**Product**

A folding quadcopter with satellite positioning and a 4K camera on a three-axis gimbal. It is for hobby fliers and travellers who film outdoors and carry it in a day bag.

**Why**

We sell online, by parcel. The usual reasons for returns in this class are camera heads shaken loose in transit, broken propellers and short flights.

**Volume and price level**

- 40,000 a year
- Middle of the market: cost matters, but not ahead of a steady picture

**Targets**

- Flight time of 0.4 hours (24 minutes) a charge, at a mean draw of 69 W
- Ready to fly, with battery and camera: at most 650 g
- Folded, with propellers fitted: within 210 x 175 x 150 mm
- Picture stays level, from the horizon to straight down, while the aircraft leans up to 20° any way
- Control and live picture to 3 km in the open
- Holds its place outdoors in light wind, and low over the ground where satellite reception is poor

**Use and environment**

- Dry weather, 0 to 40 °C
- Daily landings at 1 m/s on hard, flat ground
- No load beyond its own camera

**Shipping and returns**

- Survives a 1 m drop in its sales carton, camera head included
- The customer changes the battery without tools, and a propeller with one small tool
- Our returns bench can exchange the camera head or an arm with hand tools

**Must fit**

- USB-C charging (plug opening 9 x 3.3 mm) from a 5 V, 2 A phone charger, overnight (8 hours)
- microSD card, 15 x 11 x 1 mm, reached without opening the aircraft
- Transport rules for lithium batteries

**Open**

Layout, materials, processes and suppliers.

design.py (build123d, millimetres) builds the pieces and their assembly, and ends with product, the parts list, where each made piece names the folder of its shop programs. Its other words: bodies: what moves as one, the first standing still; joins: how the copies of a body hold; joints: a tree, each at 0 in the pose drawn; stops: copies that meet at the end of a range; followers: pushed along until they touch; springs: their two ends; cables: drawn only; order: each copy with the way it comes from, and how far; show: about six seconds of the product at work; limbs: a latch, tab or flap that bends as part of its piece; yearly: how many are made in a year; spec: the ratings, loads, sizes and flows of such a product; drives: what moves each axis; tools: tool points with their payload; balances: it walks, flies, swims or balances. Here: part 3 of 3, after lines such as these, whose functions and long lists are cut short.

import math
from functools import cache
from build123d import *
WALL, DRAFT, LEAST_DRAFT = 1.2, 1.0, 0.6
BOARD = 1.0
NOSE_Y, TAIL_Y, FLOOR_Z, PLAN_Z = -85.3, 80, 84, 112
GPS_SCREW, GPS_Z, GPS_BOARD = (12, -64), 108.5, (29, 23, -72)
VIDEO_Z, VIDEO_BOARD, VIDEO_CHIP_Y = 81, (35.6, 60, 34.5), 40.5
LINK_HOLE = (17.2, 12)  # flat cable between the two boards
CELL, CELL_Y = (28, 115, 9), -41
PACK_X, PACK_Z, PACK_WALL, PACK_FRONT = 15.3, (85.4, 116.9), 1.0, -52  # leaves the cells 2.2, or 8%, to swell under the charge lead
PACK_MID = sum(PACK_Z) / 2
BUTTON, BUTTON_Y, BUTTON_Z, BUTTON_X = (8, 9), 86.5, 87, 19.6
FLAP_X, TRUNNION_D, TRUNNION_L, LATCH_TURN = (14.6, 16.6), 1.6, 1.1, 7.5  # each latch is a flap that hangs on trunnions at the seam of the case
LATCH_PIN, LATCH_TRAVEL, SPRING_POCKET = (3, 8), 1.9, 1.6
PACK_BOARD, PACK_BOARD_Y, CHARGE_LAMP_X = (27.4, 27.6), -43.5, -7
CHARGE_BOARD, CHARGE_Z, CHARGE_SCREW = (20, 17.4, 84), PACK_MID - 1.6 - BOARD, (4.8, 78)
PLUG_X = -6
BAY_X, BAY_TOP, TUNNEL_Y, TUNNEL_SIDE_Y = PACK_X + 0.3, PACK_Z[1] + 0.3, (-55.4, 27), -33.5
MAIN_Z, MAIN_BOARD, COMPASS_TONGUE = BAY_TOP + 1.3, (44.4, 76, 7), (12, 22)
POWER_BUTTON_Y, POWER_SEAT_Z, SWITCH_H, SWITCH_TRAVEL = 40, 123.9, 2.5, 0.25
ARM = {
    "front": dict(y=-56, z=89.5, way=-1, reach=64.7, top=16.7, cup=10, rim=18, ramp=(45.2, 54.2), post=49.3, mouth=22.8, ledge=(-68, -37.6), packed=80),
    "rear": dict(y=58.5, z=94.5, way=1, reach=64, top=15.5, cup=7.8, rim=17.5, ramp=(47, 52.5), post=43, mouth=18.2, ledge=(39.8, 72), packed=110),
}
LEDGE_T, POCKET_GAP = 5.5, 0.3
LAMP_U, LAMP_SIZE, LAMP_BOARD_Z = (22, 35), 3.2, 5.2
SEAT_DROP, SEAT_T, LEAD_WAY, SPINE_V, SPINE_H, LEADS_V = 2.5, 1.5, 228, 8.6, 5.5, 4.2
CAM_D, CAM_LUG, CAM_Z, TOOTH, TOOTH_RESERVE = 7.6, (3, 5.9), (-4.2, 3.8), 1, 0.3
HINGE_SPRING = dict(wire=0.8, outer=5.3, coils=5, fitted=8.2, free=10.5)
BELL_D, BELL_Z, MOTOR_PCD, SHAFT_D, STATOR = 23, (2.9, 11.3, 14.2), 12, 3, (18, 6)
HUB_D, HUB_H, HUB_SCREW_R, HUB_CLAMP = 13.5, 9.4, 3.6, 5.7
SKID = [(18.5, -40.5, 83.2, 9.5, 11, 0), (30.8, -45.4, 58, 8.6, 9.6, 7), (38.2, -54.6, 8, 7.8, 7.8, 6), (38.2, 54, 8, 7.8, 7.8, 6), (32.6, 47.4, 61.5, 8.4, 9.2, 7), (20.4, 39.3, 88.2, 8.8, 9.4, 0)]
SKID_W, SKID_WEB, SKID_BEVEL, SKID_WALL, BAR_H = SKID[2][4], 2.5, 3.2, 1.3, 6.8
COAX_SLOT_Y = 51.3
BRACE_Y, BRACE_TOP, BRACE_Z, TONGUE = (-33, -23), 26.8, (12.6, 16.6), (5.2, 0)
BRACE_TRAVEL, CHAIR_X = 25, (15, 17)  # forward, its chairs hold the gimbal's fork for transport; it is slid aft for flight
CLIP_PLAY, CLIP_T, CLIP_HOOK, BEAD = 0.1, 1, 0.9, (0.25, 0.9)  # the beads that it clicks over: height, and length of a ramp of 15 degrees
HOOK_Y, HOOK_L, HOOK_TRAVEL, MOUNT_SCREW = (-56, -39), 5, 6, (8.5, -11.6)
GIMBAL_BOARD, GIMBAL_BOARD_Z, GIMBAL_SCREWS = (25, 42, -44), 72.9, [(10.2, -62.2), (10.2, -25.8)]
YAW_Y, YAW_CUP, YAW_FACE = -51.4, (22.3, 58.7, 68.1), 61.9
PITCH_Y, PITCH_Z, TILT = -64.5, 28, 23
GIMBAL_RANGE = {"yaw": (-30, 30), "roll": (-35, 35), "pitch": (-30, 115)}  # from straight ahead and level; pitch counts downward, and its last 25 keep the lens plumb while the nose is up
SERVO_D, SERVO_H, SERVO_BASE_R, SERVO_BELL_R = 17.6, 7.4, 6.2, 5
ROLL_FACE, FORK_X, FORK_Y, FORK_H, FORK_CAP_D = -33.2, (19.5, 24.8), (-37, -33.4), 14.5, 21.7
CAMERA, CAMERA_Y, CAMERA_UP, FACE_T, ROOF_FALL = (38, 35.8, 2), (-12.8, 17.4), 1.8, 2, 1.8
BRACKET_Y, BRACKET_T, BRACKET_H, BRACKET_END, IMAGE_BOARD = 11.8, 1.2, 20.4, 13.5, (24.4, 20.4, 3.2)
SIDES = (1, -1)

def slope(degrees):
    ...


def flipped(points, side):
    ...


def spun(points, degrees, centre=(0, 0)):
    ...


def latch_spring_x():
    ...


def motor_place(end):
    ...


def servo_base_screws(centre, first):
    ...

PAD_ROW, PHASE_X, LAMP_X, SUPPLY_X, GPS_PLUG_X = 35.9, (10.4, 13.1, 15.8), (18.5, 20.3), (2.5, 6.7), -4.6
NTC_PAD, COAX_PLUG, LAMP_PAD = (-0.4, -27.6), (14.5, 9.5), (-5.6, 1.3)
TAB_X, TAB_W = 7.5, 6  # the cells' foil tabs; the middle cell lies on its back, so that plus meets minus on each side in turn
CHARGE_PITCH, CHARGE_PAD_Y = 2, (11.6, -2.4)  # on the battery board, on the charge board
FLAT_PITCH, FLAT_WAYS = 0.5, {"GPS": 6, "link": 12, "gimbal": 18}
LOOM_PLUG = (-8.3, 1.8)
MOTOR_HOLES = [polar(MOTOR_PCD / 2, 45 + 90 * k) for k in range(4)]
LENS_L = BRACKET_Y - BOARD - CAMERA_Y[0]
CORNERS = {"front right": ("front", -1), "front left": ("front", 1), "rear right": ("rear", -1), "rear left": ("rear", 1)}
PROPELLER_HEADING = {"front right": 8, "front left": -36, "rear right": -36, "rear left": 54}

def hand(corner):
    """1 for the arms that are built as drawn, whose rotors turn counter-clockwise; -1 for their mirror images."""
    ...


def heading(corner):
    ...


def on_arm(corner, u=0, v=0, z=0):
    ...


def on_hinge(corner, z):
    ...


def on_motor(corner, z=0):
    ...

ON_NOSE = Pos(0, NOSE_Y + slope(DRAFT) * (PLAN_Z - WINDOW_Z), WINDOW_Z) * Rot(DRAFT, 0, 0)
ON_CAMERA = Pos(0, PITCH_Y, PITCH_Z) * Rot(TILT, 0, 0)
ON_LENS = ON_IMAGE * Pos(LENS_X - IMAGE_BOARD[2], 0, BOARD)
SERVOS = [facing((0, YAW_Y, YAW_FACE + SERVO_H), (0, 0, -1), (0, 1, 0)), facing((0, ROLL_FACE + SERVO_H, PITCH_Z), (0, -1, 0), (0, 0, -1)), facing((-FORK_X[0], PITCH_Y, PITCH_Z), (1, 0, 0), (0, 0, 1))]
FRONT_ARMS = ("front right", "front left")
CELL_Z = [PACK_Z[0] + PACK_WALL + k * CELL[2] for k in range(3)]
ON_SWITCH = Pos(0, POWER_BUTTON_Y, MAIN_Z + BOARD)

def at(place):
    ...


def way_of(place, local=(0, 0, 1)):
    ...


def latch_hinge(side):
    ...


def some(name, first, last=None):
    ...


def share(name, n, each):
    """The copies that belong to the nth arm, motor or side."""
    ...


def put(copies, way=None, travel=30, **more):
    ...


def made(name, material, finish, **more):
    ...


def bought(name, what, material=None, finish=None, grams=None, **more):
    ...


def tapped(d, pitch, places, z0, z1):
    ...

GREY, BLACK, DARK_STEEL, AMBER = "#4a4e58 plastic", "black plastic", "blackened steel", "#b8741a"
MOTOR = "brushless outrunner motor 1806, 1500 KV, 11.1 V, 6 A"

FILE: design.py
SERVO = "brushless gimbal motor 1402, 3 mm hollow shaft, with Hall sensor board and socket, 11.1 V, 0.5 A"
LENS, IDLER_BEARING = "4K camera module, 8 megapixel sensor, 2 lanes of 1.44 Gbit/s, with M12 f/2.0 120 degree lens", "miniature ball bearing MR74, 4 x 7 x 2"
UP, BELOW, AHEAD, ASTERN, LEFT, RIGHT = [0, 0, 1], [0, 0, -1], [0, -1, 0], [0, 1, 0], [1, 0, 0], [-1, 0, 0]
NUMBER = {corner: k + 1 for k, corner in enumerate(CORNERS)}
PROPELLER = {"front right": "CCW propeller-1", "rear left": "CCW propeller-2", "front left": "CW propeller-1", "rear right": "CW propeller-2"}
ARM_OF = {corner: f"{corner.capitalize()} arm-1" for corner in CORNERS}
COVER_OF = {corner: f"{corner.capitalize()} cover-1" for corner in CORNERS}

pieces = dict([
    *(made(name, "PC-ABS", GREY) for name in ("Hull", "Top shell", "Belly box", "Nose cap", "Power button", "Left skid", "Right skid", "Skid brace", "Gimbal mount", "Damper plate", "Yaw arm", "Yaw cover", "Fork", "Fork cover", "Camera shell", "Camera front")),
    *(made(f"{corner.capitalize()} {part}", "PA6-GF30", GREY) for corner in CORNERS for part in ("arm", "cover")),
    made("Battery tray", "PC-ABS V0", GREY), made("Battery lid", "PC-ABS V0", GREY), made("Battery tunnel", "ABS", BLACK),
    made("Nose window", "PC", "#1c1e22 plastic"), made("Light lens", "PC", "#eaf2ff plastic"),
    made("Left latch", "acetal (POM)", BLACK), made("Right latch", "acetal (POM)", BLACK), made("Detent cam", "acetal (POM)", "white plastic"),
    made("CCW propeller", "PA6-GF30", "#26272b plastic"), made("CW propeller", "PA6-GF30", "#26272b plastic"), made("Damper", "silicone", "black rubber"),
    made("Pivot", "stainless steel 303", "stainless steel"), made("Idler pin", "stainless steel 303", "stainless steel"), made("Safety post", "cold-heading steel C10C", DARK_STEEL),
    made("Lens bezel", "aluminium 6061-T6", "#3c4454 anodised"), made("Camera bracket", "aluminium 5052-H32", "aluminium"), made("Heat sink", "aluminium 6063-T6", "black anodised"),
    made("Balance weight", "mild steel S235", "zinc steel"), made("Detent spring", "spring steel", "steel"), made("Latch spring", "stainless steel 304", "stainless steel"),
    *(made(f"{name} board", "FR4", "green") for name in ("Main", "GPS", "Video", "Image", "Battery", "Charge", "Light")), made("Gimbal board", "FR4", BLACK),
    bought("Motor base", MOTOR, "aluminium", "black anodised", 2, threads=tapped(2, 0.4, MOTOR_HOLES, 0, 2.4)),
    bought("Motor stator", MOTOR, "copper on silicon steel", "copper", 8.5),
    bought("Motor bearing", MOTOR, "steel", "steel", 0.3),
    bought("Motor bell", MOTOR, "aluminium and steel", "aluminium", 6, threads=tapped(2, 0.4, [(0, side * HUB_SCREW_R) for side in SIDES], BELL_Z[2], 11.7)),
    bought("Motor magnets", MOTOR, "NdFeB", "nickel", 2.9), bought("Motor clip", MOTOR, "steel", DARK_STEEL, 0.05),
    bought("Gimbal motor base", SERVO, "aluminium", "black anodised", 1, threads=tapped(1.6, 0.35, servo_base_screws((0, 0), 0), 0, 1.7)),
    bought("Gimbal motor Hall board", SERVO, "FR4", "green plastic", 0.1), bought("Gimbal motor stator", SERVO, "copper on silicon steel", "copper", 1.8),
    bought("Gimbal motor bearing", SERVO, "steel", "steel", 0.2), bought("Gimbal motor magnets", SERVO, "NdFeB", "nickel", 0.9),
    bought("Gimbal motor bell", SERVO, "aluminium and steel", "black anodised", 1.9, threads=tapped(1.6, 0.35, [(0, side * SERVO_BELL_R) for side in SIDES], SERVO_H, 5.6)),
    bought("Idler inner ring", IDLER_BEARING, "steel", "steel", 0.1), bought("Idler outer ring", IDLER_BEARING, "steel", "steel", 0.15),
    bought("Lens barrel", LENS, "plastic and glass", BLACK, 5), bought("Lens glass", LENS, "glass", "#10141f plastic", 0.9),
    bought("Cell", "lithium polymer pouch cell 9028115, 3.7 V, 2.9 Ah, 15 C", "lithium pouch", "aluminium", 54),
    bought("Battery socket", "battery blade socket, 3 poles, 30 A", "nylon and brass", BLACK, 1.5),
    bought("Contact block", "battery blade contact block, 3 poles, 30 A", "nylon and brass", BLACK, 2.5, threads=tapped(2, 0.4, [(0, 9 * side) for side in SIDES], 0, -4)),
    *(bought(name, "tact switch 4.2 x 3.2, 16 V 50 mA, spring return", "plastic", BLACK, 0.05) for name in ("Power switch", "Power switch key")),
    bought("Wire sleeve", "silicone sleeve 3.9 x 4.8", "silicone", "black rubber", 0.05), bought("Loom sleeve", "silicone sleeve 2.4 x 3.1", "silicone", "black rubber", 0.02),
    bought("GPS antenna", "ceramic patch antenna 18 x 18 x 4, 1575 MHz", "ceramic", "#c9b48a plastic", 6),
    bought("Video processor", "4K video encoder chip with 256 MB of DDR3 in its package, 12 x 12, 1.5 W", "epoxy", BLACK, 0.4),
    bought("Height sensor", "ultrasonic transducer 10 mm, 40 kHz", "aluminium", "black anodised", 0.8),
    bought("Flow camera", "optical flow camera module, 3.3 V", "plastic", BLACK, 0.4),
    bought("Wi-Fi antenna", "adhesive strip antenna 16 x 3.6, 5 GHz, with coaxial lead", "polyimide and copper", BLACK, 0.3),
    bought("Sensor boot", "silicone sleeve 9.9 x 11.5", "silicone", "black rubber", 0.18),
    bought("Button foam", "adhesive foam washer 7.4 x 10.2 x 1", "foam", "black rubber", 0.01), bought("Latch pin", "ISO2338 3x8"),
    bought("Pivot screw", "TAPPING 1.7x4", finish=DARK_STEEL),
    *(bought(f"{name} screw", "TAPPING 1.7x5", finish=DARK_STEEL) for name in ("Shell", "GPS", "Video board", "Belly", "Charge board", "Cover", "Mount", "Gimbal board", "Yaw cover", "Fork cover", "Pitch stop", "Camera")),
    *(bought(f"{name} screw", "TAPPING 1.7x6", finish=DARK_STEEL) for name in ("Deck", "Image")),
    # The machine screws all come with a locking patch, which their names leave out
    *(bought(f"{name} screw", "ISO7045 M1.6x3", finish=DARK_STEEL) for name in ("Stator", "Bell")),
    *(bought(f"{name} screw", "ISO7045 M2x4", finish=DARK_STEEL) for name in ("Motor", "Contact")),
    bought("Skid screw", "TAPPING 2x6", finish=DARK_STEEL), bought("Propeller screw", "ISO4762 M2x8", finish=DARK_STEEL),
])


def motor_fixed(n):
    return [f"Motor base-{n}", f"Motor stator-{n}", *share("Motor bearing", n, 2)]


def motor_moving(n):
    return [f"Motor bell-{n}", f"Motor magnets-{n}", f"Motor clip-{n}"]


def servo_fixed(n):
    return [f"Gimbal motor base-{n}", f"Gimbal motor Hall board-{n}", f"Gimbal motor stator-{n}", *share("Gimbal motor bearing", n, 2)]


def servo_moving(n):
    return [f"Gimbal motor bell-{n}", f"Gimbal motor magnets-{n}"]


bodies = {
    "frame": ["Hull-1"],
    "brace": ["Skid brace-1"],
    "yaw arm": ["Yaw arm-1", "Yaw cover-1", *some("Yaw cover screw", 1, 3), *servo_moving(1), *share("Bell screw", 1, 2), *servo_fixed(2), *share("Stator screw", 2, 3)],
    "fork": ["Fork-1", *some("Fork cover", 1, 2), *some("Fork cover screw", 1, 6), "Pitch stop screw-1", "Idler pin-1", "Loom sleeve-1", "Idler inner ring-1", *servo_moving(2), *share("Bell screw", 2, 2), *servo_fixed(3), *share("Stator screw", 3, 3)],
    "camera": ["Camera shell-1", "Camera front-1", "Lens bezel-1", "Camera bracket-1", "Balance weight-1", "Image board-1", "Lens barrel-1", "Lens glass-1", "Idler outer ring-1", *some("Image screw", 1, 2), *some("Camera screw", 1, 2), *servo_moving(3), *share("Bell screw", 3, 2)],
    "battery": ["Battery tray-1", "Battery lid-1", *some("Cell", 1, 3), "Battery board-1", "Battery socket-1", "Charge board-1", *some("Charge board screw", 1, 2), *some("Latch spring", 1, 2), *some("Latch pin", 1, 2)],
    "left latch": ["Left latch-1"],
    "right latch": ["Right latch-1"],
    "power button": ["Power button-1", "Button foam-1", "Power switch key-1"],
}
UNLOCKED = {"brace": BRACE_TRAVEL}
joints = [
    {"name": "brace", "type": "slide", "on": "frame", "moves": "brace", "at": [0, sum(BRACE_Y) / 2, SKID[2][2]], "axis": ASTERN, "range": [0, BRACE_TRAVEL], "holds_by": ["Skid brace-1", "Left skid-1"]},
    # Each gimbal axis has its whole range with the others level; the controller limits yaw, so that 20 degrees of roll stay free where the fork passes a front leg
    {"name": "gimbal yaw", "type": "hinge", "on": "frame", "moves": "yaw arm", "at": at(SERVOS[0]), "axis": UP, "range": list(GIMBAL_RANGE["yaw"]), "after": UNLOCKED},
    {"name": "gimbal roll", "type": "hinge", "on": "yaw arm", "moves": "fork", "at": at(SERVOS[1]), "axis": ASTERN, "range": list(GIMBAL_RANGE["roll"]), "after": UNLOCKED},
    {"name": "gimbal pitch", "type": "hinge", "on": "fork", "moves": "camera", "at": at(SERVOS[2]), "axis": LEFT, "range": [end - TILT for end in GIMBAL_RANGE["pitch"]]},
    {"name": "battery", "type": "slide", "on": "frame", "moves": "battery", "at": [0, TAIL_Y, PACK_MID], "axis": ASTERN, "range": [0, 135], "comes_out": True,
     "after": {"left latch": LATCH_TURN, "right latch": LATCH_TURN}, "holds_by": ["Left latch-1", "Hull-1"]},
    {"name": "power button", "type": "slide", "on": "frame", "moves": "power button", "at": at(ON_SWITCH * Pos(0, 0, SWITCH_H)), "axis": BELOW, "range": [0, SWITCH_TRAVEL], "holds_by": ["Power switch key-1", "Power switch-1"]},
]
drives = [{"joint": f"gimbal {name}", "by": [f"Gimbal motor stator-{k + 1}", f"Gimbal motor bell-{k + 1}"], "rated": 0.005, "peak": 0.01, "speed": 100} for k, name in enumerate(GIMBAL_RANGE)]

joins = [
    ["Nose cap-1", "Hull-1", "glue"], ["Nose window-1", "Nose cap-1", "glue"], ["Power switch-1", "Main board-1", "solder"], ["Power button-1", "Power switch key-1", "rests"], ["Button foam-1", "Power button-1", "glue"], ["GPS antenna-1", "GPS board-1", "solder"],
    *([part, "Video board-1", "solder"] for part in ("Video processor-1", "Height sensor-1", "Height sensor-2", "Flow camera-1")), ["Heat sink-1", "Video processor-1", "glue"],
    ["Battery lid-1", "Battery tray-1", "weld"], ["Cell-1", "Battery tray-1", "glue"], ["Cell-2", "Cell-1", "glue"], ["Cell-3", "Cell-2", "glue"], ["Battery socket-1", "Battery board-1", "solder"],
    ["Wi-Fi antenna-1", "Left skid-1", "glue"], ["Wi-Fi antenna-2", "Right skid-1", "glue"], *([f"Sensor boot-{n}", f"Height sensor-{n}", "press"] for n in (1, 2)),
    *([damper, plate, "snap"] for damper in some("Damper", 1, 4) for plate in ("Gimbal mount-1", "Damper plate-1")),
    *([post, "Damper plate-1", "press"] for post in some("Safety post", 1, 2)),
    ["Idler pin-1", "Fork-1", "glue"], ["Loom sleeve-1", "Idler pin-1", "press"], ["Idler inner ring-1", "Idler pin-1", "glue"], ["Idler outer ring-1", "Camera shell-1", "glue"], ["Lens bezel-1", "Camera front-1", "glue"], ["Lens barrel-1", "Image board-1", "solder"],
    ["Balance weight-1", "Camera shell-1", "glue"],
]
stops = [{"joint": "power button", "at": 0, "between": ["Button foam-1", "Top shell-1"]}, {"joint": "power button", "at": SWITCH_TRAVEL, "between": ["Power switch key-1", "Power switch-1"]}]
stops += [{"joint": "brace", "at": end, "between": ["Skid brace-1", "Left skid-1"]} for end in (0, BRACE_TRAVEL)]
limbs, followers, springs, order = [], [], [], [put("Hull-1"), put("Nose cap-1", way_of(ON_NOSE, AHEAD), 10), put("Nose window-1", way_of(ON_NOSE, AHEAD), 10)]

for n, (name, side) in enumerate((("left latch", 1), ("right latch", -1)), 1):
    joints.append({"name": name, "type": "hinge", "on": "battery", "moves": name, "at": latch_hinge(side), "axis": [0, side, 0], "range": [0, LATCH_TURN]})
    stops += [{"joint": name, "at": end, "between": [f"{name.capitalize()}-1", stop]} for end, stop in ((0, "Battery tray-1"), (LATCH_TURN, f"Latch pin-{n}"))]
    springs.append({"copy": f"Latch spring-{n}", "from": ["battery", [side * latch_spring_x(), BUTTON_Y, BUTTON_Z]], "to": [name, [side * (FLAP_X[0] + SPRING_POCKET), BUTTON_Y, BUTTON_Z]]})

for hand_name, side in (("left", 1), ("right", -1)):  # the band of each clip bends along its top: over the beads, and further as it snaps on
    middle, bar, clip = SKID[2][0] + SKID_W / 2, SKID[2][2], f"{hand_name} clip"
    xs = sorted(side * x for x in (middle, middle + SKID_W))
    limbs.append({"name": clip, "of": "Skid brace-1", "box": [[xs[0], BRACE_Y[0] - 1, 0], [xs[1], BRACE_Y[1] + 1, bar + 2]], "at": [side * middle, sum(BRACE_Y) / 2, bar + CLIP_T / 2], "axis": [0, -side, 0], "range": [0, 12]})
    followers.append({"joint": clip, "between": [clip, f"{hand_name.capitalize()} skid-1"], "toward": -1})


def stowed(corner, askew=10):
    """The rotor's angle at which its propeller lies along the arm. A front one lies askew: past the shoulder, or along the body when packed."""
    return (hand(corner) * (heading(corner) - PROPELLER_HEADING[corner]) + askew * (corner in FRONT_ARMS)) % 180


for corner, n in NUMBER.items():
    arm, rotor, cam, front = f"{corner} arm", f"{corner} rotor", f"{corner} cam", corner in FRONT_ARMS
    lamp = [f"Light lens-{n}", f"Light board-{n}"] if front else []
    bodies[arm] = [ARM_OF[corner], COVER_OF[corner], *share("Cover screw", n, 2), *motor_fixed(n), *share("Motor screw", n, 4), *lamp]
    bodies[rotor] = [*motor_moving(n), PROPELLER[corner], *share("Propeller screw", n, 2)]
    bodies[cam] = [f"Detent cam-{n}"]
    packed = ARM[CORNERS[corner][0]]["packed"]
    joints += [
        {"name": f"{corner} fold", "type": "hinge", "on": "frame", "moves": arm, "at": at(on_hinge(corner, 8)), "axis": [0, 0, -hand(corner)], "range": [0, packed], "after": {f"{c} rotor": stowed(c) for c in CORNERS if CORNERS[c][1] == CORNERS[corner][1]}, "holds_by": [f"Detent cam-{n}", ARM_OF[corner]]},
        {"name": rotor, "type": "hinge", "on": arm, "moves": rotor, "at": at(on_motor(corner, 6)), "axis": [0, 0, hand(corner)]},
        {"name": cam, "type": "slide", "on": "frame", "moves": cam, "at": at(on_hinge(corner, 0)), "axis": UP, "range": [-LEDGE_T - CAM_Z[0], 0]},
    ]
    drives.append({"joint": rotor, "by": [f"Motor stator-{n}", f"Motor bell-{n}"], "rated": 0.02, "peak": 0.032, "speed": 81000})
    stops += [{"joint": f"{corner} fold", "at": end, "between": [ARM_OF[corner], "Hull-1"]} for end in (0, packed)]
    followers.append({"joint": cam, "between": [f"Detent cam-{n}", ARM_OF[corner]], "toward": 1})
    springs.append({"copy": f"Detent spring-{n}", "from": ["frame", at(on_hinge(corner, -LEDGE_T))], "to": [cam, at(on_hinge(corner, HINGE_SPRING["fitted"] - LEDGE_T))]})
    joins += [[f"Wire sleeve-{n}", f"Pivot-{n}", "press"], *([part, ARM_OF[corner], "glue"] for part in lamp)]
    order += [
        {"group": f"{corner} motor", "steps": [put(COVER_OF[corner]), put(motor_fixed(n) + motor_moving(n), UP), put(share("Motor screw", n, 4), BELOW, 10)]},
        {"group": arm, "steps": [put(ARM_OF[corner]), *([put(lamp[0], BELOW, 10), put(lamp[1], UP)] if front else []), put(f"@{corner} motor", UP), put(share("Cover screw", n, 2), UP, 10)]},
        put(f"@{arm}", [CORNERS[corner][1], 0, 0]), put(f"Pivot-{n}", UP, 20), put(f"Wire sleeve-{n}", UP, 20), put(f"Pivot screw-{n}", UP, 20),
    ]

TOWARD_LENS = way_of(ON_CAMERA, AHEAD)
order += [
    {"group": "video", "steps": [put("Video board-1"), put(["Video processor-1", "Flow camera-1", *some("Height sensor", 1, 2)], BELOW, 15), put("Heat sink-1", BELOW, 15), put(some("Sensor boot", 1, 2), BELOW, 10)]},
    put("@video", BELOW), put(some("Video board screw", 1, 4), BELOW, 15),
    {"group": "tunnel", "steps": [put("Battery tunnel-1"), put("Contact block-1", AHEAD, 15), put(some("Contact screw", 1, 2), ASTERN, 10)]},
    put("@tunnel", UP, 45),
    {"group": "main", "steps": [put("Main board-1"), put(["Power switch-1", "Power switch key-1"], UP, 10)]},
    put("@main", UP), put(some("Deck screw", 1, 4), UP, 15),
    {"group": "GPS", "steps": [put("GPS board-1"), put("GPS antenna-1", UP, 10)]},
    put("@GPS", UP), put(some("GPS screw", 1, 2), UP, 20), put("Power button-1", UP, 10), put("Button foam-1", UP, 10), put("Top shell-1", UP), put(some("Shell screw", 1, 6), UP, 15),
    *(step for n, (skid, inward, hinges) in enumerate((("Left skid", RIGHT, (2, 4)), ("Right skid", LEFT, (1, 3))), 1) for step in (
        {"group": skid.lower(), "steps": [put(f"{skid}-1"), put(f"Wi-Fi antenna-{n}", inward, 12), *(put([f"Detent {part}-{k}" for k in hinges], UP, 15) for part in ("spring", "cam"))]},
        put(f"@{skid.lower()}", BELOW), put(share("Skid screw", n, 4), BELOW, 10))),
    {"group": "pitch motor", "steps": [put("Camera bracket-1"), put(servo_fixed(3) + servo_moving(3), RIGHT, 15), put(share("Bell screw", 3, 2), LEFT, 10)]},
    {"group": "image", "steps": [put("Image board-1"), put(["Lens barrel-1", "Lens glass-1"], TOWARD_LENS, 10)]},
    {"group": "camera front", "steps": [put("Camera front-1"), put("Lens bezel-1", TOWARD_LENS, 10)]},
    {"group": "camera", "steps": [
        put("Camera shell-1"), put(["Idler inner ring-1", "Idler outer ring-1"], LEFT, 10), put("@pitch motor", path=[[2.2, 0, 0], [35 * v for v in TOWARD_LENS]]),
        put("@image", TOWARD_LENS, 35), put(some("Image screw", 1, 2), TOWARD_LENS, 35), put("Balance weight-1", TOWARD_LENS, 15)]},
    # The loom is fed from the gimbal board downward, plugs first; the yaw cover, the fork's covers and the camera's front close its way last
    {"group": "head", "steps": [
        put("Fork-1"), put(servo_fixed(2) + servo_moving(2), ASTERN, 15), put(share("Bell screw", 2, 2), AHEAD, 10),
        put("@camera", AHEAD, 45), put(share("Stator screw", 3, 3), RIGHT, 10), put("Idler pin-1", LEFT, 10), put("Loom sleeve-1", LEFT, 10), put("Pitch stop screw-1", LEFT, 10)]},
    {"group": "gimbal", "steps": [
        put("Damper plate-1"), put(servo_fixed(1) + servo_moving(1), BELOW, 15), put(share("Stator screw", 1, 3), UP, 10), put("Gimbal board-1", UP, 10), put(some("Gimbal board screw", 1, 4), UP, 10),
        put("Yaw arm-1", BELOW, 15), put(share("Bell screw", 1, 2), BELOW, 10), put("@head", AHEAD, 45),
        put("Yaw cover-1", ASTERN, 25), put(some("Yaw cover screw", 1, 3), ASTERN, 10), put(share("Stator screw", 2, 3), ASTERN, 15),
        put("@camera front", TOWARD_LENS, 35), put(some("Camera screw", 1, 2), way_of(ON_CAMERA, ASTERN), 25),
        put("Fork cover-1", LEFT, 20), put("Fork cover-2", RIGHT, 20), put(share("Fork cover screw", 1, 3), LEFT, 10), put(share("Fork cover screw", 2, 3), RIGHT, 10),
        put(some("Damper", 1, 4), UP, 12), put("Gimbal mount-1", UP, 12), put(some("Safety post", 1, 2), UP, 20)]},
    put("@gimbal", path=[[0, -HOOK_TRAVEL, 0], [0, 0, -90]]), put(some("Mount screw", 1, 2), BELOW, 15),
    put("Belly box-1", BELOW), put(some("Belly screw", 1, 4), BELOW, 15),
    put("Skid brace-1", path=[[0, BRACE_TRAVEL, 0], [0, 0, 12], [110, 0, 0]]),
    put(list(PROPELLER.values()), UP, 15), put(some("Propeller screw", 1, 8), UP, 15),
]
order += [
    {"group": "battery", "steps": [
        put("Battery tray-1"), *(put(latch, UP, turn={"at": latch_hinge(side), "axis": [0, side, 0], "angle": 20}) for latch, side in (("Left latch-1", 1), ("Right latch-1", -1))),
        *(step for n in (1, 2) for step in ({"group": f"latch spring {n}", "steps": [put(f"Latch spring-{n}"), put(f"Latch pin-{n}", LEFT, 10)]}, put(f"@latch spring {n}", UP))),
        put("Charge board-1", UP), put(some("Charge board screw", 1, 2), UP, 10),
        {"group": "battery board", "steps": [put("Battery board-1"), put("Battery socket-1", AHEAD, 10)]},
        put("@battery board", UP), *(put(cell, UP) for cell in some("Cell", 1, 3)), put("Battery lid-1", UP)]},
    put("@battery", ASTERN, 140),  # the ramps of the barbs swing the latches in
]

# Supply: three cells in series, 11.1 V, 2.9 Ah, 43 A at most, through the battery board's 30 A fuse, blade socket and contact block.
# Its protector balances the cells, and opens the switches on a cell's voltage, on heat, and at 30 A. A thermistor on the middle blade reaches the flight controller.
# Charging: 5 V at the USB-C socket in the battery's tail, stepped up to 12.6 V, 0.6 A on the charge board; a flat cable over the cells reaches the battery board and a 2 A fuse.
# VBAT, 11.1 V, 6.1 A in a hover and 22 A at most: red and black leads to the main board; feeds its four speed controllers, 5 A peak each.
# VON, 11.1 V, 2.3 A at most: the power button switches it on and the flight controller holds it. It feeds the main board's 3.3 V converter (0.3 A),
# through a 0.25 A fuse the lamps (17 mA each, two wires through each front pivot), and through a 2.5 A fuse VIN.
# VIN, 11.1 V, 2.1 A at most: five cores a pole to the video board, and four a pole on to the gimbal board, which takes 1.7 A with all three motors stalled.
# Video board: 3.3 V, 1.2 A (Wi-Fi module, card, flow camera, echo amplifier), 1.0 V, 1.2 A (encoder) and 1.5 V, 0.3 A (its memory); a bridge drives the height sensor's sender from VIN.
# Gimbal board: 3.3 V, 0.4 A, for its logic, the Hall boards and the camera, whose clock and two data lanes run on to the encoder as pairs between grounds.
# Rotor motors: sensorless, three wires each from its speed controller through the hollow pivot; no 5 A plug passes there, so they are soldered, in the order of their colours.
# GPS receiver: flat cable to the main board. Compass: on the main board's tongue.
# Gimbal motors, 0.5 A peak each, and their Hall boards: drivers and inputs on the gimbal board; the loom runs through the hollow shafts and the idler pin to the image board.

def lead(d, finish, **runs):
    """A cable of straight runs and bends of 3.2 diameters. Each keyword is a body, with the corners that it holds."""
    route = [(body.replace("_", " "), Vector(p)) for body, points in runs.items() for p in points]
    ways = [(b[1] - a[1]).normalized() for a, b in zip(route, route[1:])]
    through = [(*route[0], ways[0])]
    for (body, corner), come, go in zip(route[1:], ways, ways[1:]):
        leg = 3.2 * d * slope(come.get_angle(go) / 2)
        through += [(body, corner - come * leg, come), (body, corner + go * leg, go)] if leg > 0.05 else [(body, corner, go)]
    through.append((*route[-1], ways[-1]))
    return {"d": d, "finish": f"{finish} plastic", "through": [[body, [round(v, 3) for v in p], [round(v, 4) for v in way]] for body, p, way in through]}


def ribbon(finish, apart, **runs):
    return [lead(0.3, finish, **{body: [Vector(p) + Vector(apart) * (side / 2) for p in points] for body, points in runs.items() if points}) for side in SIDES]


def flat_cable(name, finish, across, points):
    return ribbon(finish, Vector(across) * ((FLAT_WAYS[name] + 1) * FLAT_PITCH - 0.3), frame=points)


def arm_lead(corner, d, finish, inside, bore, pad_x, pad_y):
    """Along the arm, up through its pivot at bore = (u, v), and on to a pad of the main board."""
    end, side = CORNERS[corner]
    top, way, lying = ARM[end]["top"], ARM[end]["way"], MAIN_Z + BOARD + d / 2
    in_arm = [on_arm(corner, *p).position for p in (*inside, (*bore, inside[-1][2]), (*bore, top - 2.6))]
    over = [on_arm(corner, *bore, top + z).position for z in (4, 7.9)]
    to_pad = [(side * (9 + pad_x * 0.55), -45, lying - 1)] * (end == "front") + [(side * pad_x, MAIN_BOARD[2] + way * (pad_y + run), lying) for run in (6, 0)]
    return lead(d, finish, **{f"{corner} arm": in_arm, "frame": over + to_pad})


def motor_lead(corner, k):
    end = CORNERS[corner][0]
    arm, across = ARM[end], 1.05 * (k - 1)
    seat, (start, turn) = arm["rim"] - SEAT_DROP, spun([(7.1, -across), (11.7 - 0.4 * across, -across)], LEAD_WAY, motor_place(end))
    inside = [(*start, seat + 3.5), (*start, seat - 2.8), (*turn, seat - 2.8), (arm["reach"] - 16, LEADS_V + across, seat - 2.8), (13, LEADS_V + across, arm["top"] - 7)]
    return arm_lead(corner, 1, ("red", "black", "yellow")[k], inside, (0.5 - 0.35 * across, across), PHASE_X[2 - k], PAD_ROW)


def lamp_lead(corner, k):
    across, top = 0.8 * k - 0.4, LAMP_BOARD_Z + BOARD
    land = (sum(LAMP_U) / 2 + LAMP_PAD[0], 8 + LAMP_PAD[1] * (2 * k - 1))
    inside = [(*land, top), (*land, top + 2.3), (19.4, LEADS_V + across, top + 2.3), (13, LEADS_V + across, top + 2.1)]
    return arm_lead(corner, 0.7, ("red", "black")[k], inside, (-1.1 - 0.35 * across, across - 0.4), LAMP_X[k], PAD_ROW + 0.6)


def battery_lead(finish, blade, riser_x, pad_x):
    y, z, lying = TUNNEL_Y[0] - 3.8, PACK_MID + blade, MAIN_Z + BOARD + 1
    return lead(2, finish, frame=[(PLUG_X + 4.5, y + 0.9, z), (riser_x, y, z), (riser_x, y, lying - 0.8), (pad_x, -40, lying), (pad_x, MAIN_BOARD[2] - PAD_ROW + 0.4, lying)])


def thermistor_lead():
    (x, pad_y), y, lying = NTC_PAD, TUNNEL_Y[0] - 1.2, MAIN_Z + BOARD + 0.35
    return lead(0.7, "yellow", frame=[(PLUG_X + 4.5, y, PACK_MID), (1, y, PACK_MID), (1, y, lying - 0.8), (0.4, -38, lying), (0.4, -24, lying), (x, MAIN_BOARD[2] + pad_y, lying)])


def tab_place(cell, pole):
    """Where a cell's minus (0) or plus (1) tab lies on the battery board. The cells count from the top."""
    return TAB_X * (-1) ** (cell + pole), CELL_Z[2 - cell] + CELL[2] / 2 - PACK_MID


def cell_tab(cell, pole):
    x, z = tab_place(cell, pole)
    return ribbon(("black", "red")[pole], (TAB_W - 0.3, 0, 0), battery=[(x, y, PACK_MID + z) for y in (CELL_Y, PACK_BOARD_Y)])


def coax(side):
    x, y, z = COAX_PLUG[0], VIDEO_BOARD[2] + COAX_PLUG[1], VIDEO_Z - BOARD - 0.8
    return lead(0.8, "black", frame=flipped([(x, y, z), (26.2, y + 0.4, z), (35.6, 50.2, 60), (36.8, COAX_SLOT_Y, 51), (37.1, COAX_SLOT_Y, 47.2)], side))


def loom(x, arm=(), fork=None, camera=None):
    top, low = GIMBAL_BOARD_Z + BOARD + 0.5, YAW_FACE - 1.25
    runs = {"frame": [(x, YAW_Y + 3.2, top), (x, YAW_Y, top), (x, YAW_Y, YAW_FACE + SERVO_H)],
            "yaw_arm": [(x, YAW_Y, YAW_FACE + 1), (x, YAW_Y, low), (x, -36.4, low + 0.4), (x + 1.6, -24, 49.5), (x + 1.2, -23, 39), *arm], "fork": fork, "camera": camera}
    return ribbon(AMBER, (0.3, 0, 0.2), **runs)


def through_roll(side):
    x, y, z = 0.3 * side, FORK_Y[0] + WALL + 0.5, PITCH_Z
    return [(x, -23, z), (x, ROLL_FACE + SERVO_H, z)], [(x, ROLL_FACE + 1, z), (x, y, z), (side * 2.2, y, z + 3.6), (side * 17, y, z + 3.6), (side * 22.6, y, z), (side * 23.2, -44, z)]


PLUG_H = 0.5  # a flat cable's height over the board, in its socket
ON_TOP, UNDER_VIDEO, ON_GIMBAL = MAIN_Z + BOARD + PLUG_H, VIDEO_Z - BOARD - PLUG_H - 0.2, GIMBAL_BOARD_Z + BOARD + PLUG_H
CHARGE_START, CHARGE_END, OVER_CELLS = CHARGE_BOARD[2] + CHARGE_PAD_Y[1], PACK_MID + CHARGE_PAD_Y[0], PACK_Z[1] - PACK_WALL - 0.3
(pitch_arm, pitch_fork), (camera_arm, camera_fork) = through_roll(-1), through_roll(1)
plug = (IMAGE_BOARD[2] + LOOM_PLUG[0], CAMERA_UP + LOOM_PLUG[1])
cables = [
    *(motor_lead(corner, k) for corner in CORNERS for k in range(3)),
    *(lamp_lead(corner, k) for corner in FRONT_ARMS for k in range(2)),
    battery_lead("black", 3.4, 5.2, SUPPLY_X[0]), battery_lead("red", -3.4, 8.2, SUPPLY_X[1]), thermistor_lead(),
    *(strand for cell in range(3) for pole in range(2) for strand in cell_tab(cell, pole)),
    *ribbon("black", (CHARGE_PITCH, 0, 0), battery=[(0, y, z) for y, z in ((CHARGE_START, CHARGE_Z + BOARD), (CHARGE_START, OVER_CELLS), (CELL_Y - 1.2, OVER_CELLS), (CELL_Y - 1.2, CHARGE_END), (PACK_BOARD_Y, CHARGE_END))]),
    *(coax(side) for side in SIDES),
    *flat_cable("GPS", "white", LEFT, [(GPS_PLUG_X, y, z) for y, z in ((-62.5, GPS_Z - PLUG_H), (-59.95, GPS_Z - PLUG_H), (-59.95, MAIN_Z + 0.3), (-36, MAIN_Z + 0.3), (-33, ON_TOP), (-29.5, ON_TOP))]),
    *flat_cable("link", "white", ASTERN, [(x, LINK_HOLE[1], z) for x, z in ((20.4, ON_TOP), (22.65, ON_TOP), (22.6, 108), (18.15, 90), (18.15, FLOOR_Z), (18.15, UNDER_VIDEO), (16, UNDER_VIDEO))]),
    *flat_cable("gimbal", "black", LEFT, [(0, y, z) for y, z in ((5, UNDER_VIDEO), (-2, UNDER_VIDEO), (-4.5, 72), (-9, 72), (-12, ON_GIMBAL), (-24.5, ON_GIMBAL))]),  # its loop lets the damper plate float
    *ribbon(AMBER, (0.8, 0, 0), frame=[(0, YAW_Y + y, z) for y, z in ((-6.4, YAW_FACE + SERVO_H - 1.7), (-6.4, 71.7), (-1.2, 71.7), (-1.2, ON_GIMBAL), (-5, ON_GIMBAL))]),
    *loom(0, [(0, -23, PITCH_Z + 6.4), (0, ROLL_FACE + SERVO_H - 1.7, PITCH_Z + 6.4)]),
    *loom(-0.6, pitch_arm, [*pitch_fork, (-23.2, PITCH_Y, PITCH_Z - 6.4), (-FORK_X[0] + 1.7, PITCH_Y, PITCH_Z - 6.4)]),
    *loom(0.6, camera_arm, [*camera_fork, (23.8, PITCH_Y, PITCH_Z), (FORK_X[0] + 1, PITCH_Y, PITCH_Z)],
         [(ON_CAMERA * Pos(*p)).position for p in ((17.5, 0, 0), (14.3, 0, 0), (13, 3, 12), (plug[0], 5, 12), (plug[0], 5, plug[1]), (plug[0], BRACKET_Y - BOARD, plug[1]))]),
]


def spinning(turns):
    return {f"{corner} rotor": 360 * turns for corner in CORNERS}


product = {
    "name": "Folding GPS camera quadcopter with three-axis gimbal",
    "yearly": 40000,
    "pieces": pieces, "bodies": bodies, "joins": joins, "joints": joints, "stops": stops, "limbs": limbs, "followers": followers, "springs": springs, "drives": drives, "cables": cables, "order": order,
    "tools": [{"on": "Lens glass-1", "at": at(ON_LENS * Pos(0, 0, LENS_L)), "payload_kg": 0}],
    "balances": True,
    "show": [
        {"move": UNLOCKED, "seconds": 0.4},
        {"move": {**spinning(3), "gimbal pitch": -TILT}, "seconds": 0.8, "steady": True},
        {"move": {**spinning(6), "gimbal yaw": 28, "gimbal roll": 15}, "seconds": 0.8, "steady": True},
        {"move": {**spinning(9), "gimbal yaw": -28, "gimbal roll": -15}, "seconds": 0.8, "steady": True},
        {"move": {**spinning(12), "gimbal yaw": 0, "gimbal roll": 0, "gimbal pitch": 90 - TILT}, "seconds": 0.8, "steady": True},
        {"move": {**{f"{corner} rotor": 360 * 13 + stowed(corner, ARM["front"]["packed"] - ARM["rear"]["packed"]) for corner in CORNERS}, "gimbal pitch": 0}, "seconds": 0.8},
        {"move": {"rear right fold": ARM["rear"]["packed"], "rear left fold": ARM["rear"]["packed"], "brace": 0}, "seconds": 0.7},
        {"move": {f"{corner} fold": ARM["front"]["packed"] for corner in FRONT_ARMS}, "seconds": 0.6},
        {"move": {"front right fold": 0, "front left fold": 0}, "seconds": 0.4},
        {"move": {"rear right fold": 0, "rear left fold": 0}, "seconds": 0.5},
    ],
    "spec": {"grams": 550, "volts": 11.1, "watts": 69, "run_hours": 0.4},
}
